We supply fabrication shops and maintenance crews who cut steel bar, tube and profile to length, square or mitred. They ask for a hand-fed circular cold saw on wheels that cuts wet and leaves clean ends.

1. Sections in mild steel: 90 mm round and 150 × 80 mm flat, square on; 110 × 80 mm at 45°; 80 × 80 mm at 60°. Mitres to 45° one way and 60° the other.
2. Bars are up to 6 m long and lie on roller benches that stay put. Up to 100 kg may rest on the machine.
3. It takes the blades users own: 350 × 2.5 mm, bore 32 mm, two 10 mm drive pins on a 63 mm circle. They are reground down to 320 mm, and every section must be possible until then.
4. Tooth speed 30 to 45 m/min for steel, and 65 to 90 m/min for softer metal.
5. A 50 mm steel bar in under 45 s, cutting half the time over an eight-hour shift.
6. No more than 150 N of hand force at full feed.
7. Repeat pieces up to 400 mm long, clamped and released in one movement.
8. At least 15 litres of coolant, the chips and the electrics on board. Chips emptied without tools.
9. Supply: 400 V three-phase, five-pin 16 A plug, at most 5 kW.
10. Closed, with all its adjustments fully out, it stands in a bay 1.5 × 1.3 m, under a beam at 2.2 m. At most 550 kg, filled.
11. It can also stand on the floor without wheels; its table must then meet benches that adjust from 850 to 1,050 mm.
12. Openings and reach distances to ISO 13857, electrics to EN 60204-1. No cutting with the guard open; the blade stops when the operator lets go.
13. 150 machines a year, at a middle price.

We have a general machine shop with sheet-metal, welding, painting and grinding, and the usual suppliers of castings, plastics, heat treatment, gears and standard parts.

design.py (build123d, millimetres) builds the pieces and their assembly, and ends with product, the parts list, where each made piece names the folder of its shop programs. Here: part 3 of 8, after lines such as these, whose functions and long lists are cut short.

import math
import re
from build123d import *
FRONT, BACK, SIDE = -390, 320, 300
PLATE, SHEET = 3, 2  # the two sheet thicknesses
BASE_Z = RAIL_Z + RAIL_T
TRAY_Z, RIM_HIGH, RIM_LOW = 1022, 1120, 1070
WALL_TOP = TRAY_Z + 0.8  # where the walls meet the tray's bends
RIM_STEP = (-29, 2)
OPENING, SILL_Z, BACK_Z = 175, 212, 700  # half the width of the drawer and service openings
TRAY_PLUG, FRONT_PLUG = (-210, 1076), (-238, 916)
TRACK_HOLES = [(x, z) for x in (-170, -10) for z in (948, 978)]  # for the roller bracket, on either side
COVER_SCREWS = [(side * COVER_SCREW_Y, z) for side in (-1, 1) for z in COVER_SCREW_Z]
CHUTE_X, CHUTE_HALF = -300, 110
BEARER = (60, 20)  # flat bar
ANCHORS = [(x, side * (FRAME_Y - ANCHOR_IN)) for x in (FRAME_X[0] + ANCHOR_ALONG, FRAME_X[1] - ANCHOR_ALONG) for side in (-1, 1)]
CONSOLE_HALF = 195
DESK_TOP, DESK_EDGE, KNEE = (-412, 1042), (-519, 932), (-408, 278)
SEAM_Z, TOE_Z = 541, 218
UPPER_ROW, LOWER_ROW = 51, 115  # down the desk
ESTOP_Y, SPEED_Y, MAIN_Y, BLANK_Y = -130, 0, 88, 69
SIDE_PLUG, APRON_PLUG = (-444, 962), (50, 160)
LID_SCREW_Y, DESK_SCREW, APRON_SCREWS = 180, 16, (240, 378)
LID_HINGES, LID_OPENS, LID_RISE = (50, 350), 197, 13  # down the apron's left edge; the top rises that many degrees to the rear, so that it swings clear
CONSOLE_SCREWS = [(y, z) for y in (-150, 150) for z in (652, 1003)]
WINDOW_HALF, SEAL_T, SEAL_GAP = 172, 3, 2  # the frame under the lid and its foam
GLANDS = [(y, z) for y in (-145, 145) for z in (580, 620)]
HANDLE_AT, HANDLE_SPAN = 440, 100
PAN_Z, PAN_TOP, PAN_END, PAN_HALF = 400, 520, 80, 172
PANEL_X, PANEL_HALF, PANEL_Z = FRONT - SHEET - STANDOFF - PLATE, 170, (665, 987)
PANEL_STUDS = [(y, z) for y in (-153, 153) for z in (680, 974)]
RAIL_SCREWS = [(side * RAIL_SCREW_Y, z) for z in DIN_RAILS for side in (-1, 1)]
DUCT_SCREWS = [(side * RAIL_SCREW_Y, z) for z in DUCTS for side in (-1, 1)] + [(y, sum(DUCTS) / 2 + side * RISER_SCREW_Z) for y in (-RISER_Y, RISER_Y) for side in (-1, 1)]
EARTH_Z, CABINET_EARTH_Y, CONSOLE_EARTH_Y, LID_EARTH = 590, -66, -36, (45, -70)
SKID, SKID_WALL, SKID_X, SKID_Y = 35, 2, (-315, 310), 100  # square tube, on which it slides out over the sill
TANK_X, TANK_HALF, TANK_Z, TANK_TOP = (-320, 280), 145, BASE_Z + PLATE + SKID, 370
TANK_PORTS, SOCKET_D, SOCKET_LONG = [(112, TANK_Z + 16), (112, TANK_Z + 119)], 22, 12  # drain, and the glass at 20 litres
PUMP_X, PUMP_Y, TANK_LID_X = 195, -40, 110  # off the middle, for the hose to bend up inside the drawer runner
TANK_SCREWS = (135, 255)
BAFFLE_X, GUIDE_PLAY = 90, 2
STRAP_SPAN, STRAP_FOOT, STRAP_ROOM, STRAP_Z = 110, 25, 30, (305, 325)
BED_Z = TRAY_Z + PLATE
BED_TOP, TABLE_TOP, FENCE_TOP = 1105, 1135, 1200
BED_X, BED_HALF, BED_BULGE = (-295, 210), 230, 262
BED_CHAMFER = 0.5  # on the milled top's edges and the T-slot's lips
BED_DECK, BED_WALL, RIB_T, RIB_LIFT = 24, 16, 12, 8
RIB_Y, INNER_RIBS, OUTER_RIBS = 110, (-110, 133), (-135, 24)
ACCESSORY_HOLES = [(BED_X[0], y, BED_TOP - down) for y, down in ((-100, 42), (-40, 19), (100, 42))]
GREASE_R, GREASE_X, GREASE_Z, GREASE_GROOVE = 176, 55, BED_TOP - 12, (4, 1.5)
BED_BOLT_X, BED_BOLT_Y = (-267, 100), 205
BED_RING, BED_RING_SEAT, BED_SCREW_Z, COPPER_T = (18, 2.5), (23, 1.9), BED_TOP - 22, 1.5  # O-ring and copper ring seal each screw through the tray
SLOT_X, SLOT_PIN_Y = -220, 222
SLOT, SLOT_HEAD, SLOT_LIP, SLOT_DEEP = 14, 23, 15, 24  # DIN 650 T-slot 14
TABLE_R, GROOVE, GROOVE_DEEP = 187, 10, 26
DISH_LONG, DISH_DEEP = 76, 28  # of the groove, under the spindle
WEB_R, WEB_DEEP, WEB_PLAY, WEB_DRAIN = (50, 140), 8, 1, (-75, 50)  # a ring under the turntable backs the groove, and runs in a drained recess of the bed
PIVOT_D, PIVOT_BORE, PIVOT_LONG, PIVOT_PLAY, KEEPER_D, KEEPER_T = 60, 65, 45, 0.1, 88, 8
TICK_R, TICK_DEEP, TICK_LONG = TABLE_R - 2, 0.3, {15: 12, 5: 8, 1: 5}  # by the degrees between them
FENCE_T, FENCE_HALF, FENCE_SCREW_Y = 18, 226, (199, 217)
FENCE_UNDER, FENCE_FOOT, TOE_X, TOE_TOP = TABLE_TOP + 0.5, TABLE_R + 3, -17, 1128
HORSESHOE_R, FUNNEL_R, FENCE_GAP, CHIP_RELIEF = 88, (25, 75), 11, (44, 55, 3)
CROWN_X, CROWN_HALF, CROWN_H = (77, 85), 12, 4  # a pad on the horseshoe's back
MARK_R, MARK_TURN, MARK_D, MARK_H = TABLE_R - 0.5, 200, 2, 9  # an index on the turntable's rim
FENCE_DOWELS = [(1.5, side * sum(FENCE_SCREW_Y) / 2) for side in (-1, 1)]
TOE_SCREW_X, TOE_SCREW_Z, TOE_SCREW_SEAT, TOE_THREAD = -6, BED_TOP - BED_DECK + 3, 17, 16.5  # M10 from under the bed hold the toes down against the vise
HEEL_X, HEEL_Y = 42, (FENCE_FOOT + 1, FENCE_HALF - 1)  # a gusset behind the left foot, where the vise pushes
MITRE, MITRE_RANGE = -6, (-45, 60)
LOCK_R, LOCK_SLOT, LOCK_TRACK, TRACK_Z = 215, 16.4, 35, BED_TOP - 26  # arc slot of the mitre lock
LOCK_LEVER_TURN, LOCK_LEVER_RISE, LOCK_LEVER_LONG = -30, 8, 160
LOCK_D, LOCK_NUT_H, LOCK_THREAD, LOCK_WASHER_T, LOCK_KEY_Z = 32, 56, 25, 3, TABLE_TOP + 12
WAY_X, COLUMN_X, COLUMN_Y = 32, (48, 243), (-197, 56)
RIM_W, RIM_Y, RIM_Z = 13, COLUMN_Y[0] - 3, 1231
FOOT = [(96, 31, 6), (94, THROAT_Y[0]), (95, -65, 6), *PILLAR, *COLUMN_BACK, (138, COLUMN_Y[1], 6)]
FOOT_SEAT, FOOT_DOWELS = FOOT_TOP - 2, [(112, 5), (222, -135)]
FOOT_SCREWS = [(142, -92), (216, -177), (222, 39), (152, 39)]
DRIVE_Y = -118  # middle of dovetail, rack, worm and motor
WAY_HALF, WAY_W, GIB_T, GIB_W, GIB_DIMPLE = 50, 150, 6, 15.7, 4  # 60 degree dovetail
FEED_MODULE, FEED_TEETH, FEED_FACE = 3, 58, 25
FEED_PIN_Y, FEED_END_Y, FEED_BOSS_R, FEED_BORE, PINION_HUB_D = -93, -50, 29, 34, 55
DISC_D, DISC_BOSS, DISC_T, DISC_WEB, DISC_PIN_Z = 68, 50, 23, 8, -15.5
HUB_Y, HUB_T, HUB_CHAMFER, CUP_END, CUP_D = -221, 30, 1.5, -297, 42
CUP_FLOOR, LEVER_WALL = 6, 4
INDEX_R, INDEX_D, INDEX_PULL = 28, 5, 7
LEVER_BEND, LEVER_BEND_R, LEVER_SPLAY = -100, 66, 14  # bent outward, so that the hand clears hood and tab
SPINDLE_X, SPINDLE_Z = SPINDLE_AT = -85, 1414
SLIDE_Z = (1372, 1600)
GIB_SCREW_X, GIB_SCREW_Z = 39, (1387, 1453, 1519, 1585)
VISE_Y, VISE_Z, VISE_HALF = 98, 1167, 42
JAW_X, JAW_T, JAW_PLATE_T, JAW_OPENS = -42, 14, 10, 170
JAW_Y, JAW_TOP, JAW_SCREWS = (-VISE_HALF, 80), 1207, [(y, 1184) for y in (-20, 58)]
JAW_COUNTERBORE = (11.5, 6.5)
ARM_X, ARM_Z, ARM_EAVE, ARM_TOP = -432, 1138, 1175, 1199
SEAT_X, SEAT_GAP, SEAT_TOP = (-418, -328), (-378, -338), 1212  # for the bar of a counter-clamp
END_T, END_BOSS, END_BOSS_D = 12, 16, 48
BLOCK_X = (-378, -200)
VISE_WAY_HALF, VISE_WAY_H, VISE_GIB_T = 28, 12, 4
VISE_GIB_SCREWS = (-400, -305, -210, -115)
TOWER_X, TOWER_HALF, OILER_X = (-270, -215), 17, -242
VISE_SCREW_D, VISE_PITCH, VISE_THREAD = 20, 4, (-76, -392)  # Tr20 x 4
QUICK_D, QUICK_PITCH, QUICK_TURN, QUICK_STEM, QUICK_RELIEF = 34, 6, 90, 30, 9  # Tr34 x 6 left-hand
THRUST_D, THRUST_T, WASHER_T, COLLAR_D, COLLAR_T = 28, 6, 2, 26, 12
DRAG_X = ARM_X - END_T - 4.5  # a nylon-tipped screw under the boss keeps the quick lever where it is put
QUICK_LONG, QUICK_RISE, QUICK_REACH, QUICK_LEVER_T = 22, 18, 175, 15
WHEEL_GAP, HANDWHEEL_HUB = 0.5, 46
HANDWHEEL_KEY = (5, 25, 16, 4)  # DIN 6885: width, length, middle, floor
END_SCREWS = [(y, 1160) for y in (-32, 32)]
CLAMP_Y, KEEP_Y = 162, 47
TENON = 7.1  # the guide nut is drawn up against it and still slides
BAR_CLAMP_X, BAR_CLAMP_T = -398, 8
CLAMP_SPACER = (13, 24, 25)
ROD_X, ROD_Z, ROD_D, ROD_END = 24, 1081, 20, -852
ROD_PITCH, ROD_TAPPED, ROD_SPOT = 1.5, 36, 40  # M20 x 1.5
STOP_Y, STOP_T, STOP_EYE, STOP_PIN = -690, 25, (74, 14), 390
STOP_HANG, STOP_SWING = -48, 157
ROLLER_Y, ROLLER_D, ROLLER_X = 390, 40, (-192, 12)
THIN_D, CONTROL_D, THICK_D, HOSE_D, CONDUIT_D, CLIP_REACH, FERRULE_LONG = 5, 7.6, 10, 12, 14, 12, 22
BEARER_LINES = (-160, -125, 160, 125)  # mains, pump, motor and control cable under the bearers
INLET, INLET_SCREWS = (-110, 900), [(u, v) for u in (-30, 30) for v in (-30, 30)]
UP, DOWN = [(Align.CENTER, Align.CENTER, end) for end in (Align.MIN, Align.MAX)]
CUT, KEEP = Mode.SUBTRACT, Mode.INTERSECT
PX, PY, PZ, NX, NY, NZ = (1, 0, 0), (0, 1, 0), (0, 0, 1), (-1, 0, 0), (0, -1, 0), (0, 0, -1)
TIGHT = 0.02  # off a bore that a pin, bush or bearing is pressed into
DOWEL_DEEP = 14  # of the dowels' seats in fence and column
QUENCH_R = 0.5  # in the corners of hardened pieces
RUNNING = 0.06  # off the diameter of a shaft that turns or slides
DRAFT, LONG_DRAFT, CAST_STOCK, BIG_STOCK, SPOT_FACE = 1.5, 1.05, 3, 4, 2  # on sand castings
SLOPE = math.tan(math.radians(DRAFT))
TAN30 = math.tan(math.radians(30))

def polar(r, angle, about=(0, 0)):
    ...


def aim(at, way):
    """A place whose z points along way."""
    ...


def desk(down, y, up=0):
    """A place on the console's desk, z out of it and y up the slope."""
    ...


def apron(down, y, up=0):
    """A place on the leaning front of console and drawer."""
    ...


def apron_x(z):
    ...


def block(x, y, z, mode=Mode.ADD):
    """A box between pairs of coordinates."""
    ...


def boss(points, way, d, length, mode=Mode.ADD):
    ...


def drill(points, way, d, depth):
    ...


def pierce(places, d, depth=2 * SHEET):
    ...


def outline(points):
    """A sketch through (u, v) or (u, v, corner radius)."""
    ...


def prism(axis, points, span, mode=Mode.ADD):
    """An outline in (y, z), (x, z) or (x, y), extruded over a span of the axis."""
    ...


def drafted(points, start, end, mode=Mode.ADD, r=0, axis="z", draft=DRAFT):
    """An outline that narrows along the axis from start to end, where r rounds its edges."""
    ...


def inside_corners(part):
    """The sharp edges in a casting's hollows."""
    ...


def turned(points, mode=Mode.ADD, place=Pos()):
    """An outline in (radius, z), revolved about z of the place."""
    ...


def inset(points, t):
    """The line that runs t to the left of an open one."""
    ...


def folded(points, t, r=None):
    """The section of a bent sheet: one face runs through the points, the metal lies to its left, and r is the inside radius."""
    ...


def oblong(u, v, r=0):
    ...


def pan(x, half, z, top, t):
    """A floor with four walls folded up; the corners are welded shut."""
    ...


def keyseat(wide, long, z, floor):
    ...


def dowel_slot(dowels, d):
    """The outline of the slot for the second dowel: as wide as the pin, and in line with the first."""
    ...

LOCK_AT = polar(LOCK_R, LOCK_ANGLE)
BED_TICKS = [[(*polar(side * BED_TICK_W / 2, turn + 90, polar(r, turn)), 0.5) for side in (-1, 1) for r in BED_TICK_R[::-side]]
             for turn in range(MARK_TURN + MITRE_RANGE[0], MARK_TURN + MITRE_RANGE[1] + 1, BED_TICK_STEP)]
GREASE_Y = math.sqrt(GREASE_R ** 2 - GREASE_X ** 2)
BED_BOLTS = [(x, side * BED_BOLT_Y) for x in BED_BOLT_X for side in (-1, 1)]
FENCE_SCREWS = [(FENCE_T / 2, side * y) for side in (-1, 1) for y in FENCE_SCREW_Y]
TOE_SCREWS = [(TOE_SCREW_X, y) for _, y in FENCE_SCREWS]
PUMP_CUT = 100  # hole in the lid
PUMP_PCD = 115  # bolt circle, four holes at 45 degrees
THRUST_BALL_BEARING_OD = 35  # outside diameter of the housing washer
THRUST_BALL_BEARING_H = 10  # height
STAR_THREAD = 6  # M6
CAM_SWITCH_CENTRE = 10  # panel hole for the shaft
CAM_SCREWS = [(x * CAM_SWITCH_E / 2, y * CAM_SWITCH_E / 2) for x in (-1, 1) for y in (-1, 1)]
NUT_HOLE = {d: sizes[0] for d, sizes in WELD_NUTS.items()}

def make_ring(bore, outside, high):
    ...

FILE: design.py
def make_cabinet_floor():
    with BuildPart() as floor:
        prism("y", folded([(FRONT, SILL_Z), (FRONT, BASE_Z), (BACK, BASE_Z), (BACK, SILL_Z)], PLATE), (-OPENING, OPENING))
        block((FRONT + 3 * PLATE, BACK - 3 * PLATE), (PLATE - SIDE, SIDE - PLATE), (BASE_Z, BASE_Z + PLATE))
        drill([(x, y, BASE_Z) for x, y in ANCHORS], PZ, 11, PLATE)
    return floor.part


def make_cabinet_front():
    with BuildPart() as front:
        block((FRONT, FRONT + PLATE), (-OPENING, OPENING), (SEAM_Z, WALL_TOP))
        drill([(FRONT, y, z) for y, z in CONSOLE_SCREWS], PX, NUT_HOLE[6], PLATE)
        drill([(FRONT, y, z) for y, z in GLANDS], PX, 34, PLATE)
    return front.part


def make_cabinet_back():
    with BuildPart() as back:
        block((BACK - PLATE, BACK), (-OPENING, OPENING), (BACK_Z, WALL_TOP))
        drill([(BACK, *INLET)], NX, 46, PLATE)
        drill([(BACK, INLET[0] + u, INLET[1] + v) for u, v in INLET_SCREWS], NX, NUT_HOLE[5], PLATE)
    return back.part


def make_rear_cover():
    with BuildPart() as cover:
        prism("x", oblong((-OPENING - 30, OPENING + 30), (SILL_Z, BACK_Z + 20), 6), (BACK, BACK + SHEET))
        drill([(BACK, y, z) for y, z in COVER_SCREWS], PX, 6.6, SHEET)
        drill([(BACK, *TANK_PORTS[1])], PX, 30, SHEET)  # the coolant's level is read here
        with BuildSketch(Plane.YZ.offset(BACK)):  # air for the pump's motor
            with Locations((0, 600)), GridLocations(100, 16, 3, 6):
                SlotOverall(80, 6)
        extrude(amount=SHEET, mode=CUT)
    return cover.part


BEARER_CLIPS = [(0, y - math.copysign(CLIP_REACH, y), -BEARER[1]) for y in BEARER_LINES]


def make_bed_bearer():
    with BuildPart() as bearer:
        block((-BEARER[0] / 2, BEARER[0] / 2), (PLATE - SIDE, SIDE - PLATE), (-BEARER[1], 0))
        drill([(0, side * BED_BOLT_Y, 0) for side in (-1, 1)], NZ, 12, BEARER[1])  # M12
        drill(BEARER_CLIPS, PZ, 4, 10)  # M4
    return bearer.part


def make_chute():
    with BuildPart() as chute:
        prism("z", folded([(FRONT + PLATE, -CHUTE_HALF), (CHUTE_X, -CHUTE_HALF), (CHUTE_X, CHUTE_HALF), (FRONT + PLATE, CHUTE_HALF)], SHEET), (SEAM_Z, TRAY_Z))
    return chute.part


def make_cable_bar():
    """Between chute and left wall, with two slots for the tie of each cable."""
    with BuildPart() as bar:
        block((-PLATE / 2, PLATE / 2), (CHUTE_HALF, SIDE - PLATE), (-12, 12))
        with Locations(*[(0, y + side * 6, 0) for y in BEARER_LINES[2:] for side in (-1, 1)]):
            Box(PLATE, 4, 8, mode=CUT)
    return bar.part


def make_tank_guide():
    x, y = TANK_X[0] - GUIDE_PLAY - PLATE, TANK_HALF + GUIDE_PLAY + PLATE
    with BuildPart() as guide:
        prism("z", folded([(x + 120, y), (x, y), (x, -y), (x + 120, -y)], PLATE), (BASE_Z + PLATE, TANK_Z + 20))
    return guide.part


def make_tank_skid():
    with BuildPart() as skid:
        for half, r, mode in ((SKID / 2, 2 * SKID_WALL, Mode.ADD), (SKID / 2 - SKID_WALL, SKID_WALL, CUT)):
            prism("x", oblong((-half, half), (-half, half), r), SKID_X, mode)
    return skid.part


def make_drawer_runner():
    """About the cabinet's middle; its lower shelf carries the pan."""
    reach = (BACK - FRONT) / 2 - 4 * PLATE
    with BuildPart() as runner:
        prism("x", folded([(SIDE - PLATE, PAN_Z + 35), (PAN_HALF + 1, PAN_Z + 35), (PAN_HALF + 1, PAN_Z), (TANK_HALF + 5, PAN_Z)], SHEET), (-reach, reach))
    return runner.part


def make_tray():
    with BuildPart() as tray:
        pan((FRONT, BACK), SIDE, TRAY_Z, RIM_HIGH, PLATE)
        prism("y", [(FRONT, TRAY_Z), (FRONT, RIM_HIGH), (RIM_STEP[0], RIM_HIGH, 8), (RIM_STEP[1], RIM_LOW, 4), (BACK, RIM_LOW), (BACK, TRAY_Z)], (-SIDE, SIDE), KEEP)
        prism("z", oblong((FRONT + 14, CHUTE_X - 4), (4 - CHUTE_HALF, CHUTE_HALF - 4), 8), (TRAY_Z, BED_Z), CUT)  # chip drop
        drill([(x, y, TRAY_Z) for x, y in BED_BOLTS], PZ, 14, PLATE)
        drill([(TRAY_PLUG[0], -SIDE, TRAY_PLUG[1])], PY, 25, PLATE)
    return tray.part


def make_roller_bracket():
    x0, x1, axle_z = ROLLER_X[0] - PLATE, ROLLER_X[1] + PLATE, TABLE_TOP - ROLLER_D / 2
    with BuildPart() as bracket:
        prism("z", folded([(x0, ROLLER_Y + 20), (x0, SIDE), (x1, SIDE), (x1, ROLLER_Y + 20)], PLATE), (925, axle_z + 14))
        prism("x", [(SIDE, 925), (SIDE + 30, 925), (ROLLER_Y + 20, 1060), (ROLLER_Y + 20, axle_z + 14, 8), (ROLLER_Y - 20, axle_z + 14, 8), (SIDE + 20, 1005), (SIDE, 1005)], (x0, x1), KEEP)
        drill([(x, SIDE, z) for x, z in TRACK_HOLES], PY, 7, PLATE)
        drill([(x0, ROLLER_Y, axle_z)], PX, 9, x1 - x0)
    return bracket.part


# Console and chip drawer

LID_LEDGE = 21.5
LID_LINE = [polar(LID_LEDGE, LID_RISE, DESK_TOP), DESK_TOP, DESK_EDGE, (apron_x(SEAM_Z), SEAM_Z)]
CONSOLE_TOP = LID_LINE[0][1]
UNDER_LID = [polar(LID_LEDGE - 2.4, LID_RISE, DESK_TOP), DESK_TOP, DESK_EDGE]  # short of the back wall
LID_SCREW_PLACES = [place for y in (-LID_SCREW_Y, LID_SCREW_Y) for place in (desk(DESK_SCREW, y), *(apron(down, y) for down in APRON_SCREWS))]


def make_console_body():
    edge = inset([*UNDER_LID, KNEE], SHEET)
    with BuildPart() as body:
        prism("z", folded([(DESK_EDGE[0], -CONSOLE_HALF), (FRONT, -CONSOLE_HALF), (FRONT, CONSOLE_HALF), (DESK_EDGE[0], CONSOLE_HALF)], SHEET), (SEAM_Z, CONSOLE_TOP))
        prism("y", [(FRONT, edge[0][1]), edge[0], (*edge[1], SHEET), (*edge[2], SHEET), edge[3], (FRONT, KNEE[1])], (-CONSOLE_HALF, CONSOLE_HALF), KEEP)
        drill([(FRONT, y, z) for y, z in CONSOLE_SCREWS], NX, 7, SHEET)
        drill([(SIDE_PLUG[0], -CONSOLE_HALF, SIDE_PLUG[1])], PY, 25, SHEET)
        for (y, z), d in zip(GLANDS, (20.3, 20.3, 20.3, 16.3)):
            drill([(FRONT, y, z)], NX, d, SHEET)
        drill([(FRONT, CABINET_EARTH_Y, EARTH_Z)], NX, 16, SHEET)
    return body.part


def make_console_floor():
    with BuildPart() as floor:
        prism("z", oblong((apron_x(SEAM_Z) + 2.5, FRONT - SHEET), (SHEET - CONSOLE_HALF, CONSOLE_HALF - SHEET), SHEET), (SEAM_Z, SEAM_Z + SHEET))
    return floor.part


def console_border(depth, t):
    """A border that follows the lid at that depth under its face."""
    line = inset([*UNDER_LID, (apron_x(SEAM_Z + 3), SEAM_Z + 3)], depth)
    prism("y", folded(line, t), (SHEET - CONSOLE_HALF, CONSOLE_HALF - SHEET))
    prism("z", oblong((DESK_EDGE[0] - 20, FRONT - SHEET), (SHEET - CONSOLE_HALF, CONSOLE_HALF - SHEET), 2 * SHEET), (SEAM_Z, CONSOLE_TOP), KEEP)
    for place, span in ((desk(0, 0), (-170, -8)), (apron(0, 0), (-372, 10))):
        extrude(place * outline(oblong((-WINDOW_HALF, WINDOW_HALF), span, 5)), -12, mode=CUT)


def make_console_frame():
    with BuildPart() as frame:
        console_border(SHEET + SEAL_GAP, SHEET)
        pierce(LID_SCREW_PLACES, NUT_HOLE[5], 7)
    return frame.part


def make_console_seal():
    with BuildPart() as seal:
        console_border(SHEET + SEAL_GAP - SEAL_T, SEAL_T)
        pierce(LID_SCREW_PLACES, 7, 5)
    return seal.part


def make_mounting_plate():
    with BuildPart() as plate:
        prism("x", oblong((-PANEL_HALF, PANEL_HALF), PANEL_Z, 5), (PANEL_X, PANEL_X + PLATE))
        drill([(PANEL_X, y, z) for y, z in PANEL_STUDS], PX, 8, PLATE)
        drill([(PANEL_X, y, z) for y, z in RAIL_SCREWS + DUCT_SCREWS], PX, 4, PLATE)  # M4
    return plate.part


def make_console_lid():
    cam_switches = [desk(LOWER_ROW, y) for y in (SPEED_Y, MAIN_Y)]
    with BuildPart() as lid:
        prism("y", folded(LID_LINE, SHEET), (-CONSOLE_HALF, CONSOLE_HALF))
        pierce([desk(LOWER_ROW, ESTOP_Y), desk(UPPER_ROW, 0)], 22.3)  # 22 mm devices
        pierce([desk(UPPER_ROW, -BLANK_Y), desk(UPPER_ROW, BLANK_Y), apron(*APRON_PLUG)], 22)
        with Locations(desk(UPPER_ROW - 11, 0)):
            Box(3.2, 3.9, 4 * SHEET, mode=CUT)
        pierce(cam_switches, CAM_SWITCH_CENTRE)
        pierce([p * Pos(*at) for p in cam_switches for at in CAM_SCREWS], 4.5)
        pierce(LID_SCREW_PLACES, 5.5)
        for down in LID_HINGES:
            extrude(apron(down, CONSOLE_HALF) * outline([(1, 2), (1, 27), (-8, 27, 2), (-8, 2, 2)]), -SHEET)
    return lid.part


DRAWER_TOP = SEAM_Z - 3
DRAWER_LINE = [(FRONT, PAN_TOP - 20), (FRONT, DRAWER_TOP), (apron_x(DRAWER_TOP), DRAWER_TOP), KNEE, (KNEE[0], TOE_Z)]
HANDLE_FEET = [apron(HANDLE_AT, side * HANDLE_SPAN / 2) for side in (-1, 1)]


def make_drawer_front():
    with BuildPart() as front:
        prism("y", folded(DRAWER_LINE, SHEET), (SHEET - CONSOLE_HALF, CONSOLE_HALF - SHEET))
        pierce(HANDLE_FEET, 6.6)
    return front.part


def make_drawer_cheek():
    with BuildPart() as cheek:
        prism("y", [*[(*p, 2 * SHEET) for p in DRAWER_LINE[1:4]], DRAWER_LINE[4], (FRONT, TOE_Z)], (0, SHEET))
    return cheek.part


def make_drawer_pan():
    with BuildPart() as drawer:
        pan((FRONT, PAN_END), PAN_HALF, PAN_Z, PAN_TOP, SHEET)
        with Locations((-120, 0, PAN_Z)), GridLocations(30, 30, 8, 7):
            Cylinder(1.5, SHEET, align=UP, mode=CUT)  # strainer over the tank
    return drawer.part


# Coolant tank

def make_tank():
    with BuildPart() as tank:
        pan(TANK_X, TANK_HALF, TANK_Z, TANK_TOP, SHEET)
        drill([(TANK_X[1], *at) for at in TANK_PORTS], NX, 15, SHEET)
        drill([(x, -TANK_HALF, TANK_TOP - 12) for x in TANK_SCREWS], PY, NUT_HOLE[5], 2 * TANK_HALF)
    return tank.part

def make_tank_baffle():
    """Fines settle before it, and the coolant passes its slots to the pump."""
    floor = TANK_Z + SHEET
    with BuildPart() as baffle:
        with BuildSketch(Plane.YZ.offset(BAFFLE_X)):
            add(outline(oblong((SHEET - TANK_HALF, TANK_HALF - SHEET), (floor, TANK_TOP - 5), 3)))
            with Locations((0, floor + 95)), GridLocations(12, 0, 20, 1):
                SlotOverall(70, 3, rotation=90, mode=CUT)
        extrude(amount=SHEET)
    return baffle.part


def make_tank_handle():
    """A strap by which the tank is drawn out at the back."""
    wall, half = TANK_X[1], STRAP_SPAN / 2
    side = [(wall, half + STRAP_FOOT), (wall, half), (wall + STRAP_ROOM, half)]
    with BuildPart() as handle:
        prism("z", folded(side + [(x, -y) for x, y in side[::-1]], PLATE), STRAP_Z)
    return handle.part


def make_tank_lid():
    half, top = TANK_HALF + PLATE, TANK_TOP + 2 * PLATE
    with BuildPart() as lid:
        prism("x", folded([(half, TANK_TOP - 24), (half, top), (-half, top), (-half, TANK_TOP - 24)], PLATE), (TANK_LID_X, TANK_X[1]))
        drill([(x, -half, TANK_TOP - 12) for x in TANK_SCREWS], PY, 5.5, 2 * half)
        drill([(PUMP_X, PUMP_Y, top)], NZ, PUMP_CUT, PLATE)
        drill([(*polar(PUMP_PCD / 2, 45 + 90 * k, (PUMP_X, PUMP_Y)), top) for k in range(4)], NZ, NUT_HOLE[6], PLATE)
    return lid.part


# Bed, turntable and fence

def bed_plan(wall, r, ribs=False, bars=False):
    """The bed's outline, or the room inside its wall: whole, between the ribs, or between the bars under the deck as well."""
    with BuildSketch(mode=Mode.PRIVATE) as plan:
        Circle(BED_BULGE - wall)  # carries the turntable's tail
        add(outline(oblong((0, BED_BULGE), (wall - BED_HALF, BED_HALF - wall))), mode=KEEP)
        add(outline(oblong((BED_X[0] + wall, BED_X[1] - wall), (wall - BED_HALF, BED_HALF - wall))))
        if wall:
            with Locations(*BED_BOLTS):
                Circle(22, mode=CUT)
        if ribs:
            with Locations(*[(x, 0) for x in INNER_RIBS]):
                Rectangle(RIB_T, 2 * RIB_Y, mode=CUT)
            with Locations(*[(x, side * (RIB_Y + BED_HALF) / 2) for x in OUTER_RIBS for side in (-1, 1)]):
                Rectangle(RIB_T, BED_HALF - RIB_Y, mode=CUT)
            for y in (-RIB_Y, RIB_Y):
                add(outline(oblong((BED_X[0], INNER_RIBS[1] + RIB_T / 2), (y - RIB_T / 2, y + RIB_T / 2))), mode=CUT)
            with Locations((ROD_X, -BED_HALF)):
                Rectangle(50, 100, mode=CUT)  # for the stop rod
        if bars:
            with Locations((SLOT_X, 0)):
                Rectangle(SLOT_HEAD + 2 * RIB_T, 2 * BED_HALF, mode=CUT)
            with Locations(*[(SLOT_X - 30, y) for y in (-BED_BOLT_Y, BED_BOLT_Y)]):
                Rectangle(2 * (SLOT_X - 30 - BED_X[0]), 46, mode=CUT)
            Circle(KEEPER_D / 2 + RIB_T, mode=CUT)
            Rectangle(BED_WALL, 2 * RIB_Y, mode=CUT)
        fillet(plan.vertices(), r)
    return plan.sketch


def lock_arc(wide):
    half = (MITRE_RANGE[1] - MITRE_RANGE[0]) / 2
    with BuildSketch(mode=Mode.PRIVATE) as arc:
        SlotArc(Edge.make_circle(LOCK_R, start_angle=-half, end_angle=half), wide)
    return arc.sketch


def bed_casting():
    """Parted at its top, which lies lowest in the mould."""
    foot, deck = BED_Z - BIG_STOCK, BED_TOP - BED_DECK
    with BuildPart(mode=Mode.PRIVATE) as casting:
        drafted(bed_plan(0, 6), BED_TOP + BIG_STOCK, foot, draft=LONG_DRAFT)
        drafted(bed_plan(BED_WALL, 8, True, True), foot, deck, CUT, 5)  # ribs
        drafted(bed_plan(BED_WALL, 8, True), foot, BED_TOP - PIVOT_LONG - CAST_STOCK, CUT, 5)
        drafted(bed_plan(BED_WALL, 8), foot, BED_Z + RIB_LIFT, CUT, 5)
        drafted(oblong((BED_X[0] - 10, BED_X[0] + 2 * BED_WALL), (-60, 60)), foot, BED_Z + RIB_LIFT, CUT, 5)  # drain
        drafted(lock_arc(LOCK_TRACK), deck + 1, TRACK_Z - CAST_STOCK)
        fillet(inside_corners(casting.part), 2)
    return casting.part


def bed_chamfer(at, out):
    """The section, across and up, of what comes off an edge of the top."""
    return [(at + out * u, BED_TOP + v) for u, v in ((-BED_CHAMFER - 1, 1), (1, 1), (1, -BED_CHAMFER - 1))]


BULGE_HALF = math.sqrt(BED_BULGE ** 2 - BED_X[1] ** 2)
BED_EDGES = [*[("x", bed_chamfer(side * BED_HALF, side), BED_X) for side in (-1, 1)],
             *[("y", bed_chamfer(x, out), (-BED_HALF, BED_HALF)) for x, out in ((BED_X[0], -1), (SLOT_X - SLOT / 2, 1), (SLOT_X + SLOT / 2, -1))],
             *[("y", bed_chamfer(BED_X[1], 1), sorted((side * (BULGE_HALF + 4), side * BED_HALF))) for side in (-1, 1)]]


def make_bed():
    wide, deep = GREASE_GROOVE
    with BuildPart() as bed:
        add(bed_casting())
        block((FRONT, BACK), (-SIDE, SIDE), (BED_Z, BED_TOP), KEEP)
        drill([(0, 0, BED_TOP - PIVOT_LONG)], NZ, KEEPER_D + 6, PIVOT_LONG)
        drill([(0, 0, BED_TOP)], NZ, PIVOT_BORE - TIGHT, PIVOT_LONG)
        turned(oblong((WEB_R[0] - WEB_PLAY, WEB_R[1] + WEB_PLAY), (BED_TOP - WEB_DEEP - WEB_PLAY, BED_TOP)), CUT)
        drill([(*WEB_DRAIN, BED_TOP)], NZ, 10, BED_DECK)
        for tick in BED_TICKS:
            prism("z", tick, (BED_TOP - TICK_DEEP, BED_TOP), CUT)
        block((SLOT_X - SLOT / 2, SLOT_X + SLOT / 2), (-BED_HALF, BED_HALF), (BED_TOP - SLOT_LIP, BED_TOP), CUT)
        block((SLOT_X - SLOT_HEAD / 2, SLOT_X + SLOT_HEAD / 2), (-BED_HALF, BED_HALF), (BED_TOP - SLOT_DEEP, BED_TOP - SLOT_LIP), CUT)
        for edge in BED_EDGES:
            prism(*edge, CUT)
        prism("z", lock_arc(LOCK_TRACK + 3), (BED_Z, TRACK_Z), CUT)
        prism("z", lock_arc(LOCK_SLOT), (TRACK_Z, BED_TOP), CUT)  # its ends stop the mitre
        drill([(x, y, BED_TOP) for x, y in BED_BOLTS], NZ, 13.5, BED_TOP - BED_Z)
        drill([(x, y, BED_TOP) for x, y in BED_BOLTS], NZ, 20, BED_TOP - BED_SCREW_Z)
        drill([(x, y, BED_Z) for x, y in BED_BOLTS], PZ, *BED_RING_SEAT)
        drill([(x, y, BED_TOP) for x, y in FENCE_SCREWS], NZ, 8, 16)  # M8
        drill([(x, y, BED_Z) for x, y in TOE_SCREWS], PZ, 11, BED_TOP - BED_Z)
        drill([(x, y, BED_Z) for x, y in TOE_SCREWS], PZ, TOE_SCREW_SEAT, TOE_SCREW_Z - BED_Z)
        drill([(x, y, BED_TOP) for x, y in FENCE_DOWELS], NZ, 6 - TIGHT / 2, 12)
        drill([(SLOT_X, side * SLOT_PIN_Y, BED_TOP - SLOT_DEEP) for side in (-1, 1)], NZ, 8 - TIGHT, 12)
        drill([(ROD_X, -BED_HALF, ROD_Z)], PY, ROD_D, ROD_TAPPED)
        drill([(ROD_X, -BED_HALF, ROD_Z)], PY, ROD_SPOT, SPOT_FACE)
        drill(ACCESSORY_HOLES, PX, 8, BED_WALL + 6)  # M8
        turned(oblong((GREASE_R - wide / 2, GREASE_R + wide / 2), (BED_TOP - deep, BED_TOP)), CUT)  # grease for the turntable
        drill([(GREASE_X, GREASE_Y, BED_TOP)], NZ, 5, BED_TOP - GREASE_Z)
        drill([(GREASE_X, BED_HALF, GREASE_Z)], NY, 9, BED_HALF - GREASE_Y + 3)
        drill([(GREASE_X, BED_HALF, GREASE_Z)], NY, 10, 12)  # M10 x 1
        drill([(GREASE_X, BED_HALF, GREASE_Z)], NY, 18, SPOT_FACE)
    return bed.part


PIVOT_END = BED_TOP - PIVOT_LONG - PIVOT_PLAY
SPIGOT = [(PIVOT_D / 2 - 1, PIVOT_END), ((PIVOT_D - RUNNING) / 2, PIVOT_END + 2), ((PIVOT_D - RUNNING) / 2, BED_TOP)]
UNDERSIDE = [*SPIGOT, (WEB_R[0], BED_TOP), *[(r, BED_TOP - WEB_DEEP) for r in WEB_R], (WEB_R[1], BED_TOP), (2 * TABLE_R, BED_TOP)]
BLADE_GROOVE = [(12, GROOVE / 2, GROOVE / 2 - 0.01), (25 - TABLE_R, GROOVE / 2), (-TABLE_R, 13)]  # one side of it


def tick_long(mitre):
    return next(long for step, long in TICK_LONG.items() if mitre % step == 0)


def turntable_casting():
    """Parted at its top, which lies lowest in the mould."""
    with BuildSketch(mode=Mode.PRIVATE) as plan:
        Circle(TABLE_R)
        add(outline(FOOT))
        fillet(plan.vertices().filter_by(lambda v: v.X > 0 and abs(math.hypot(v.X, v.Y) - TABLE_R) < 0.01), 6)
    ring, under = WEB_R[1] + BIG_STOCK, BED_TOP - BIG_STOCK
    with BuildPart(mode=Mode.PRIVATE) as casting:
        drafted(plan.sketch, TABLE_TOP + BIG_STOCK, under)
        turned([(0, BED_TOP), (ring + 8, BED_TOP), (ring + 8, under), (ring + 0.5, under, 4), (ring, under - WEB_DEEP), (PIVOT_D / 2 + 5, under - WEB_DEEP, 8), (PIVOT_D / 2 + 3, PIVOT_END - BIG_STOCK),
                (0, PIVOT_END - BIG_STOCK)])
    return casting.part


def make_turntable():
    with BuildPart() as table:
        add(turntable_casting())
        turned([(0, PIVOT_END), *UNDERSIDE, (2 * TABLE_R, TABLE_TOP), (0, TABLE_TOP)], KEEP)
        prism("z", BLADE_GROOVE + [(p[0], -p[1], *p[2:]) for p in BLADE_GROOVE[::-1]], (TABLE_TOP - GROOVE_DEEP, TABLE_TOP), CUT)
        with BuildSketch(Plane.XY.offset(TABLE_TOP)), Locations((SPINDLE_X, 0)):
            SlotOverall(DISH_LONG, GROOVE)
        extrude(amount=-DISH_DEEP, mode=CUT)
        drill([(x, y, TABLE_TOP) for x, y in FOOT_SCREWS], NZ, 12, TABLE_TOP - BED_TOP)  # M12
        drill([(x, y, TABLE_TOP) for x, y in FOOT_DOWELS], NZ, 8 - TIGHT, TABLE_TOP - BED_TOP + WEB_DEEP)
        drill([(*LOCK_AT, TABLE_TOP)], NZ, 16.5, TABLE_TOP - BED_TOP)
        drill([(0, 0, PIVOT_END)], PZ, 12, 26)  # M12
        drill([(*polar(MARK_R, MARK_TURN), BED_TOP)], PZ, MARK_D, MARK_H)
        vee = Plane.XZ.offset(-TICK_R) * outline([(-TICK_DEEP, TABLE_TOP), (0, TABLE_TOP - TICK_DEEP), (TICK_DEEP, TABLE_TOP)])
        add([Rot(0, 0, -mitre) * extrude(vee, tick_long(mitre), dir=NY, mode=Mode.PRIVATE) for mitre in range(MITRE_RANGE[0], MITRE_RANGE[1] + 1)], mode=CUT)  # read at the fence's face
    return table.part


def make_pivot_keeper():
    with BuildPart() as keeper:
        turned([(6.5, 0), (KEEPER_D / 2, 0), (KEEPER_D / 2, 1 - KEEPER_T), (KEEPER_D / 2 - 1, -KEEPER_T), (6.5, -KEEPER_T)])
    return keeper.part


def fence_casting():
    """It bridges the turntable, and is parted under the bridge; the funnel in its horseshoe clears the blade at every mitre."""
    under, face, back, end, far = FENCE_UNDER - CAST_STOCK, -BIG_STOCK, FENCE_T + 1, FENCE_HALF + 1, HORSESHOE_R
    lip = [(2 * face, FENCE_GAP), (2, FENCE_GAP, 3), (FENCE_T, 40, 3), (FENCE_T, far), (far, far)]
    with BuildPart(mode=Mode.PRIVATE) as heel:
        for z in (FENCE_TOP, BED_TOP - CAST_STOCK):
            drafted(oblong((0, HEEL_X), HEEL_Y, 6), under, z)
        prism("y", [(-1, FENCE_TOP), (-1, FENCE_TOP - 3), (FENCE_T - 2, FENCE_TOP - 3), (HEEL_X, FENCE_UNDER), (HEEL_X, FENCE_TOP)], HEEL_Y, CUT)
    with BuildPart(mode=Mode.PRIVATE) as funnel:
        drafted(lip + [(p[0], -p[1], *p[2:]) for p in lip[::-1]], FENCE_TOP, under, draft=LONG_DRAFT)
        turned([(0, under), (FUNNEL_R[0], under), (FUNNEL_R[1], FENCE_TOP), (0, FENCE_TOP)], KEEP)
    with BuildSketch(mode=Mode.PRIVATE) as plan:
        Circle(HORSESHOE_R + 1)
        split(bisect_by=Plane.YZ)
        add(outline([(face, -end), (back, -end, 6), (back, end, 6), (face, end)]))
        fillet(plan.vertices().sort_by_distance((back, 0, 0))[:2], 30)
    with BuildPart(mode=Mode.PRIVATE) as casting:
        drafted(plan.sketch, under, FENCE_TOP, r=1.5, draft=LONG_DRAFT)
        add(funnel.part, mode=CUT)
        fillet(inside_corners(casting.part), 2)
        for side in (-1, 1):
            drafted(oblong((TOE_X, back), sorted((side * FENCE_FOOT, side * end)), 6), under, BED_TOP - CAST_STOCK)
            fillet(casting.edges().sort_by_distance((face, side * (FENCE_FOOT + end) / 2, under))[0], 2)
        add(heel.part)
        drafted(oblong(CROWN_X, (-CROWN_HALF, CROWN_HALF), 3), FENCE_TOP - 1, FENCE_TOP + CROWN_H, r=1.5)
    return casting.part


def make_fence():
    inner, outer, deep = CHIP_RELIEF
    with BuildPart() as fence:
        add(fence_casting())
        prism("y", [(TOE_X - 1, BED_TOP), (TABLE_R, BED_TOP), (TABLE_R, FENCE_TOP + 2 * CROWN_H), (0, FENCE_TOP + 2 * CROWN_H), (0, TOE_TOP), (TOE_X - 1, TOE_TOP)], (-SIDE, SIDE), KEEP)
        block((TOE_X, TABLE_R), (-FENCE_FOOT + 0.1, FENCE_FOOT - 0.1), (BED_TOP, FENCE_UNDER), CUT)
        for side in (-1, 1):
            block((0, deep), (side * inner, side * outer), (FENCE_UNDER, FENCE_TOP), CUT)
        drill([(x, y, FENCE_TOP) for x, y in FENCE_SCREWS], NZ, 8.5, FENCE_TOP - BED_TOP)
        drill([(x, y, FENCE_TOP) for x, y in FENCE_SCREWS], NZ, 13.5, 8)
        drill([(*FENCE_DOWELS[0], BED_TOP)], PZ, 6, DOWEL_DEEP)
        prism("z", dowel_slot(FENCE_DOWELS, 6), (BED_TOP, BED_TOP + DOWEL_DEEP), CUT)
        drill([(x, y, BED_TOP) for x, y in TOE_SCREWS], PZ, 10, TOE_THREAD)  # M10
    return fence.part


LOCK_GRIP = FOOT_SEAT + LOCK_WASHER_T - TRACK_Z
LOCK_KEYWAY = (LOCK_KEY_Z - TRACK_Z - 7, LOCK_KEY_Z - TRACK_Z + 7)
LOCK_SOCKET = Pos(0, 0, 44) * Rot(0, 90 - LOCK_LEVER_RISE, 0)


def make_lock_bolt():
    """Its head bears under the bed's deck at z = 0; a set screw in the keyway keeps it from turning."""
    end = LOCK_GRIP + LOCK_THREAD - 2
    with BuildPart() as bolt:
        turned([(0, -10), (LOCK_D / 2, -10), (LOCK_D / 2, 0), (8, 0), (8, end - 1), (7, end), (0, end)])  # M16
        prism("x", oblong((-3.1, 3.1), LOCK_KEYWAY, 3), (5, 8), CUT)
    return bolt.part


def make_lock_washer():
    """Ground at assembly, until the lever locks in its place: 0.1 turns it by 18 degrees."""
    return make_ring(16.5, LOCK_D, LOCK_WASHER_T)


def make_lock_nut():
    with BuildPart() as nut:
        turned([(8, 0), (LOCK_D / 2, 0), (LOCK_D / 2, LOCK_NUT_H, 2), (0, LOCK_NUT_H), (0, LOCK_THREAD), (8, LOCK_THREAD)])  # M16
        with Locations(LOCK_SOCKET):
            Cylinder(6, 20, align=UP, mode=CUT)  # M12
    return nut.part


def make_lock_lever():
    with BuildPart() as lever:
        turned([(0, 0), (5, 0), (6, 1), (6, LOCK_LEVER_LONG, 4), (0, LOCK_LEVER_LONG)])  # M12
    return lever.part


# Vise: drawn about its middle plane

def vise_way(half, extra=0):
    """The dovetail across the vise; extra widens it at +y for the gib."""
    root = half - VISE_WAY_H * TAN30
    return [(-root, ARM_Z), (root + extra, ARM_Z), (half + extra, ARM_Z + VISE_WAY_H), (-half, ARM_Z + VISE_WAY_H)]


BLOCK_HALF, LUG_X, LUG_Y, TENON_Y = VISE_HALF - 2, SLOT_X - 30, (KEEP_Y - VISE_Y - 12, CLAMP_Y - VISE_Y + 18), 48
JAW_SEAT = JAW_X - JAW_PLATE_T
VISE_GIB, VISE_GIB_W, VISE_GIB_X = VISE_GIB_T / math.cos(math.radians(30)), 13.2, (ARM_X + 0.2, JAW_SEAT - 0.2)
VISE_GIB_Y, VISE_GIB_Z, VISE_GIB_DIMPLE = VISE_WAY_HALF - VISE_WAY_H * TAN30 / 2, ARM_Z + VISE_WAY_H / 2, 3
VISE_GIB_SEAT = VISE_GIB_Y + VISE_GIB_DIMPLE


def vise_block_casting():
    """Parted under its foot."""
    foot, top, tower = BED_TOP - CAST_STOCK, ARM_Z + CAST_STOCK, VISE_Z + TOWER_HALF
    (x0, x1), u0, (y0, y1), half = BLOCK_X, LUG_X, LUG_Y, BLOCK_HALF
    with BuildPart(mode=Mode.PRIVATE) as casting:
        drafted([(x0, -half, 4), (u0, -half, 4), (u0, y0, 4), (x1, y0, 4), (x1, y1, 4), (u0, y1, 4), (u0, half, 4), (x0, half, 4)], foot, top)
        drafted(oblong((SLOT_X - SLOT / 2 - CAST_STOCK, SLOT_X + SLOT / 2 + CAST_STOCK), (y0 + 3, TENON_Y), 2), foot, foot - TENON)
        drafted(oblong((x0 + 4, x1 - 4), (-VISE_WAY_HALF - 2, VISE_WAY_HALF + 2), 2), ARM_Z, ARM_Z + VISE_WAY_H - 2)
        drafted(oblong(TOWER_X, (-TOWER_HALF, TOWER_HALF), 4), ARM_Z + VISE_WAY_H - 2, tower)  # the nut
        fillet(casting.edges().group_by(Axis.Z)[-1] + inside_corners(casting.part), 2)
    return casting.part


def make_vise_block():
    across, root = (BLOCK_X[0] - 1, BLOCK_X[1] + 1), VISE_WAY_HALF - RUNNING / 2 - VISE_WAY_H * TAN30
    with BuildPart() as base:
        add(vise_block_casting())
        for s in (-1, 1):
            block((SLOT_X + s * (SLOT - RUNNING) / 2, SLOT_X + s * 200), (-90, 90), (BED_TOP - 20, BED_TOP), CUT)  # leaves the tenon for T-slot 14
            prism("x", [(s * root, ARM_Z), (s * (root + VISE_WAY_H * TAN30), ARM_Z + VISE_WAY_H), (s * 90, ARM_Z + VISE_WAY_H), (s * 90, ARM_Z - 1), (s * BLOCK_HALF, ARM_Z - 1), (s * BLOCK_HALF, ARM_Z)], across, CUT)
        block(across, LUG_Y, (BED_TOP - 20, BED_TOP - TENON), CUT)
        block(across, (TENON_Y, 90), (BED_TOP - 20, BED_TOP), CUT)
        drill([(TOWER_X[0], 0, VISE_Z)], PX, VISE_SCREW_D, TOWER_X[1] - TOWER_X[0])  # Tr20 x 4
        drill([(OILER_X, 0, VISE_Z)], PZ, 4, TOWER_HALF)  # oil hole
        drill([(SLOT_X, CLAMP_Y - VISE_Y, BED_TOP)], PZ, 13, ARM_Z - BED_TOP)
        drill([(SLOT_X, KEEP_Y - VISE_Y, ARM_Z)], NZ, 9, ARM_Z - BED_TOP + TENON)
        drill([(SLOT_X, KEEP_Y - VISE_Y, ARM_Z)], NZ, 14, 11)
    return base.part


CHANNEL_END = TOWER_X[1] + JAW_OPENS + JAW_X  # meets the nut when the vise is wide open


def vise_arm_core():
    """The channel for screw and nut."""
    half = TOWER_HALF + 3
    with BuildPart(mode=Mode.PRIVATE) as core:
        plan = oblong((ARM_X - 25, CHANNEL_END + (CAST_STOCK + VISE_WAY_H - 2) * SLOPE), (-half, half), 6)
        drafted(plan, ARM_Z - CAST_STOCK, VISE_Z + half)
        fillet(core.edges().group_by(Axis.Z)[-1], 4)
        drafted(plan, ARM_Z - CAST_STOCK, ARM_Z - 20)  # print
    return core.part


def vise_arm_casting():
    """Parted under its foot."""
    foot, rear, back, half = ARM_Z - CAST_STOCK, ARM_X - CAST_STOCK - 1, JAW_SEAT - JAW_T, VISE_HALF
    eave = half - (ARM_EAVE - foot) * SLOPE
    with BuildPart(mode=Mode.PRIVATE) as seat:
        prism("x", [(2 - half, ARM_EAVE - 2), (half - 2, ARM_EAVE - 2), (31, SEAT_TOP + CAST_STOCK), (-31, SEAT_TOP + CAST_STOCK)], SEAT_X)
        drafted(oblong(SEAT_X, (-50, 50)), ARM_EAVE - 2, SEAT_TOP + CAST_STOCK, KEEP)
    with BuildPart(mode=Mode.PRIVATE) as casting:
        prism("x", [(-half, foot), (half, foot), (eave, ARM_EAVE, 4), (26, ARM_TOP, 4), (-26, ARM_TOP, 4), (-eave, ARM_EAVE, 4)], (rear, back + 6))
        drafted([(back, -half - 5), (JAW_SEAT + CAST_STOCK + 1, -half - 5), (JAW_SEAT + CAST_STOCK + 1, JAW_Y[1]), (back, JAW_Y[1], 3)], foot, JAW_TOP)
        drafted([(back + 5, 25), (back + 5, 76), (back + 3, 76), (back - 20, half - 4), (back - 20, 25)], foot, ARM_EAVE - 4)  # rib of the jaw
        fillet(inside_corners(casting.part), 2)
        drafted(oblong((rear, 0), (JAW_Y[0], 90)), foot, SEAT_TOP, KEEP)
        add(seat.part)
        fillet(inside_corners(casting.part), 2)
        add(vise_arm_core(), mode=CUT)
    return casting.part


def make_vise_arm():
    with BuildPart() as arm:
        add(vise_arm_casting())
        block((ARM_X, JAW_SEAT), (-90, 90), (ARM_Z, SEAT_TOP), KEEP)
        block(SEAT_GAP, (-VISE_HALF, VISE_HALF), (ARM_TOP - 2, SEAT_TOP), CUT)
        prism("x", vise_way(VISE_WAY_HALF, VISE_GIB), (ARM_X, JAW_SEAT), CUT)
        drill([(ARM_X, y, z) for y, z in END_SCREWS], PX, 8, 22)  # M8
        drill([(JAW_SEAT, y, z) for y, z in JAW_SCREWS], NX, 6, 15)  # M6
        drill([(x, VISE_HALF, VISE_GIB_Z) for x in VISE_GIB_SCREWS], NY, 6, 18)  # M6
        drill([(x, VISE_HALF, VISE_GIB_Z) for x in VISE_GIB_SCREWS], NY, 16, SPOT_FACE)  # spot faces
        drill([(BAR_CLAMP_X, 0, SEAT_TOP)], NZ, 10, SEAT_TOP - VISE_Z)  # M10
        drill([(OILER_X, 0, ARM_TOP)], NZ, 6, ARM_TOP - VISE_Z)
    return arm.part


def make_jaw_plate():
    d, deep = JAW_COUNTERBORE
    with BuildPart() as plate:
        prism("x", oblong((JAW_Y[0] + 1, JAW_Y[1] - 1), (ARM_Z, JAW_TOP), 3), (JAW_SEAT, JAW_X))
        with Locations(*[aim((JAW_X, y, z), PX) for y, z in JAW_SCREWS]):
            Hole(3.3)
        for y, z in JAW_SCREWS:
            turned([(0, 0), (0, deep), (d / 2, deep, QUENCH_R), (d / 2, 0)], CUT, aim((JAW_X, y, z), NX))
    return plate.part


def gib_strip(wide, t, span, screws, d, dimple):
    """About the middle of its sliding face, z = 0; its screws stand in dimples."""
    half, skew = wide / 2, t * TAN30
    with BuildPart(mode=Mode.PRIVATE) as gib:
        prism("x", [(-half, 0), (skew - half, -t), (skew + half, -t), (half, 0)], span)
        drill([(x, *polar(dimple, -60)) for x in screws], (0, *polar(1, -60)), d + 0.2, 2 * t)
    return gib.part


def make_vise_gib():
    return gib_strip(VISE_GIB_W, VISE_GIB_T, VISE_GIB_X, VISE_GIB_SCREWS, 6, VISE_GIB_DIMPLE)


def make_vise_end_plate():
    with BuildPart() as plate:
        prism("x", [(-VISE_HALF, ARM_Z, 2), (VISE_HALF, ARM_Z, 2), (VISE_HALF, 1168, 4), (20, 1192, 6), (-20, 1192, 6), (-VISE_HALF, 1168, 4)], (ARM_X - END_T, ARM_X))
        boss([(ARM_X, 0, VISE_Z)], NX, END_BOSS_D, END_T + END_BOSS)
        drill([(ARM_X, 0, VISE_Z)], NX, QUICK_D, END_T + END_BOSS)  # Tr34 x 6 left-hand
        drill([(DRAG_X, 0, VISE_Z)], NZ, 6, END_BOSS_D / 2)  # M6
        with Locations(*[aim((ARM_X - END_T, y, z), NX) for y, z in END_SCREWS]):
            CounterBoreHole(4.5, 7, 6, END_T)
    return plate.part


QUICK_HUB_R, QUICK_FLAT, QUICK_SEAT = 24.5, 21.5, QUICK_LONG + WHEEL_GAP - THRUST_T - THRUST_BALL_BEARING_H
QUICK_BORE = THRUST_BALL_BEARING_OD + 0.1  # for bearing 51104, on which the hub turns without dragging the screw round
QUICK_ROOT = (QUICK_D - QUICK_PITCH) / 2 - 0.5
QUICK_STEM_SHAPE = [(QUICK_ROOT, -QUICK_STEM), (QUICK_D / 2, 2 - QUICK_STEM), (QUICK_D / 2, -QUICK_RELIEF)]


def make_quick_hub():
    """Its shoulder lies on z = 0 and its thread runs down through the end plate."""
    with BuildPart() as hub:
        turned([(VISE_SCREW_D / 2, -QUICK_STEM), *QUICK_STEM_SHAPE, (QUICK_ROOT, -QUICK_RELIEF), (QUICK_ROOT, 0), (QUICK_HUB_R, 0), (QUICK_HUB_R, QUICK_LONG - 1), (QUICK_HUB_R - 1, QUICK_LONG),
                (QUICK_BORE / 2, QUICK_LONG), (QUICK_BORE / 2, QUICK_SEAT), (VISE_SCREW_D / 2, QUICK_SEAT)])
        block((-QUICK_HUB_R, -QUICK_FLAT), (-QUICK_HUB_R, QUICK_HUB_R), (0, QUICK_LONG), CUT)
    return hub.part


def make_quick_lever():
    with BuildPart() as lever:
        prism("z", [(-QUICK_FLAT, -11), (-QUICK_FLAT, 11), (-QUICK_REACH, 14, 3), (-QUICK_REACH, -14, 3)], (3, 3 + QUICK_LEVER_T))
    return lever.part


SCREW_COLLAR_AT = WHEEL_GAP + QUICK_LONG + QUICK_STEM + WASHER_T + 0.1
COLLAR_PIN_Z = -SCREW_COLLAR_AT - COLLAR_T / 2
SCREW_HEAD = [(6, HANDWHEEL_HUB - 1), (7 - RUNNING / 2, HANDWHEEL_HUB - 2), (7 - RUNNING / 2, 0), (THRUST_D / 2, 0), (THRUST_D / 2, -THRUST_T)]
SCREW_BODY = [(7.5, VISE_THREAD[1]), ((VISE_SCREW_D - RUNNING) / 2, VISE_THREAD[1] + 2), ((VISE_SCREW_D - RUNNING) / 2, -THRUST_T)]


def make_vise_screw():
    """The handwheel's hub stands on z = 0; the Tr20 x 4 thread runs down."""
    with BuildPart() as screw:
        turned([(0, VISE_THREAD[1]), *SCREW_BODY, *SCREW_HEAD[::-1], (0, SCREW_HEAD[0][1])])
        drill([(0, -VISE_SCREW_D / 2, COLLAR_PIN_Z)], PY, 5, VISE_SCREW_D)
        drill([(0, 0, SCREW_HEAD[0][1])], NZ, 6, 12)  # M6
        keyseat(*HANDWHEEL_KEY)
    return screw.part


def make_screw_collar():
    with BuildPart() as collar:
        turned(oblong((VISE_SCREW_D / 2, COLLAR_D / 2), (-COLLAR_T, 0)))
        drill([(0, -COLLAR_D / 2, -COLLAR_T / 2)], PY, 5, COLLAR_D)
    return collar.part


def make_bar_clamp():
    with BuildPart() as clamp:
        prism("z", [(-24, -22, 21), (48, -22, 3), (48, 22, 3), (-24, 22, 21)], (0, BAR_CLAMP_T))
        Hole(5.5)
    return clamp.part


def make_clamp_spacer():
    with BuildPart() as spacer:
        add(make_ring(*CLAMP_SPACER))
        chamfer(spacer.edges().group_by(Axis.Z)[-1].sort_by(SortBy.RADIUS)[-1], 1)
    return spacer.part


# Length stop: z runs along the rod, away from the bed

ROD_LONG, ROD_FLATS, ROD_SOCKET = -BED_HALF - ROD_END, (17, 30), (12, 20)
ROD_THREAD = (-30, 12)


def make_stop_rod():
    r, (tip, run_out) = (ROD_D - RUNNING) / 2, ROD_THREAD
    with BuildPart() as rod:
        turned([(0, tip), (ROD_D / 2 - 1, tip), (ROD_D / 2, tip + 1), (ROD_D / 2, run_out), (r, run_out), (r, ROD_LONG - 1), (r - 1, ROD_LONG), (0, ROD_LONG)])
        drill([(0, 0, ROD_LONG)], NZ, *ROD_SOCKET)  # M12, for an extension
        for side in (-1, 1):  # spanner flats
            block((-r, r), (side * ROD_FLATS[0] / 2, side * ROD_D), (ROD_LONG - ROD_FLATS[1], ROD_LONG), CUT)
    return rod.part


STOP_KNOB = Pos(0, 0, -STOP_T / 2) * Rot(0, 0, 90 - STOP_HANG) * Rot(0, 90, 0)


def make_stop_arm():
    with BuildPart() as arm:
        prism("z", [(-9, -19, 2), (-19, -9, 2), (-19, 9, 2), (-9, 20, 2), (84, 31, 4), (88, 14), (103, 12, 3), (100, -21, 4), (70, -21)], (-STOP_T, 0))
        drill([(0, 0, 0)], NZ, ROD_D, STOP_T)
        drill([(*STOP_EYE, 0)], NZ, 16, STOP_T)  # M16
        with Locations(STOP_KNOB):
            Cylinder(STAR_THREAD / 2, 35, align=UP, mode=CUT)  # M6
    return arm.part


PIN_STUD = [(6.7, 24), (8, 22.7), (8, -STOP_T - 8)]  # M16, for fine setting


def make_stop_pin():
    with BuildPart() as pin:
        turned([(0, PIN_STUD[0][1]), *PIN_STUD, (ROD_D / 2, PIN_STUD[-1][1]), (ROD_D / 2, -STOP_PIN, 3), (0, -STOP_PIN)])
    return pin.part


# Column and feed

WAY_UNDERCUT = (COLUMN_X[0] - WAY_X) * TAN30
GIB_Y, GIB_ROOM = DRIVE_Y - WAY_HALF + (GIB_SCREW_X - WAY_X) * TAN30 - RUNNING / 2, GIB_T / math.cos(math.radians(30)) + 0.3
GIB_LONG, GIB_DIMPLES = SLIDE_Z[1] - SLIDE_Z[0], [SLIDE_Z[1] - z for z in GIB_SCREW_Z]
PINION_Y = (DRIVE_Y - FEED_FACE / 2 - 0.2, DRIVE_Y + 1.5 * FEED_FACE + 0.2)
SCREW_SEATS = [((x - 17, x + 17), (y + 11, RIM_Y) if y < 0 else (y - 11, COLUMN_Y[1])) for x, y in FOOT_SCREWS]  # milled in from the sides
LOCK_SEAT = (LOCK_AT[0] - 18, (LOCK_AT[1] - 24, LOCK_AT[1] + 24))
LEVER_TANGENT = LEVER_BEND_R * math.tan(math.radians(LEVER_SPLAY / 2))
FEED_PINS = (HUB_Y - FEED_PIN_Y, DISC_PIN_Z)
INDEX_SPRING, CUP_LONG = (HUB_T - INDEX_PULL - 1, HUB_Y - CUP_END - CUP_FLOOR), HUB_Y - CUP_END - HUB_T + 1

def column_way(half, extra=0):
    """The dovetail in plan; extra widens it at -y for the gib."""
    return [(WAY_X, DRIVE_Y - half - extra), (COLUMN_X[0], DRIVE_Y - half - extra + WAY_UNDERCUT), (COLUMN_X[0], DRIVE_Y + half - WAY_UNDERCUT), (WAY_X, DRIVE_Y + half)]
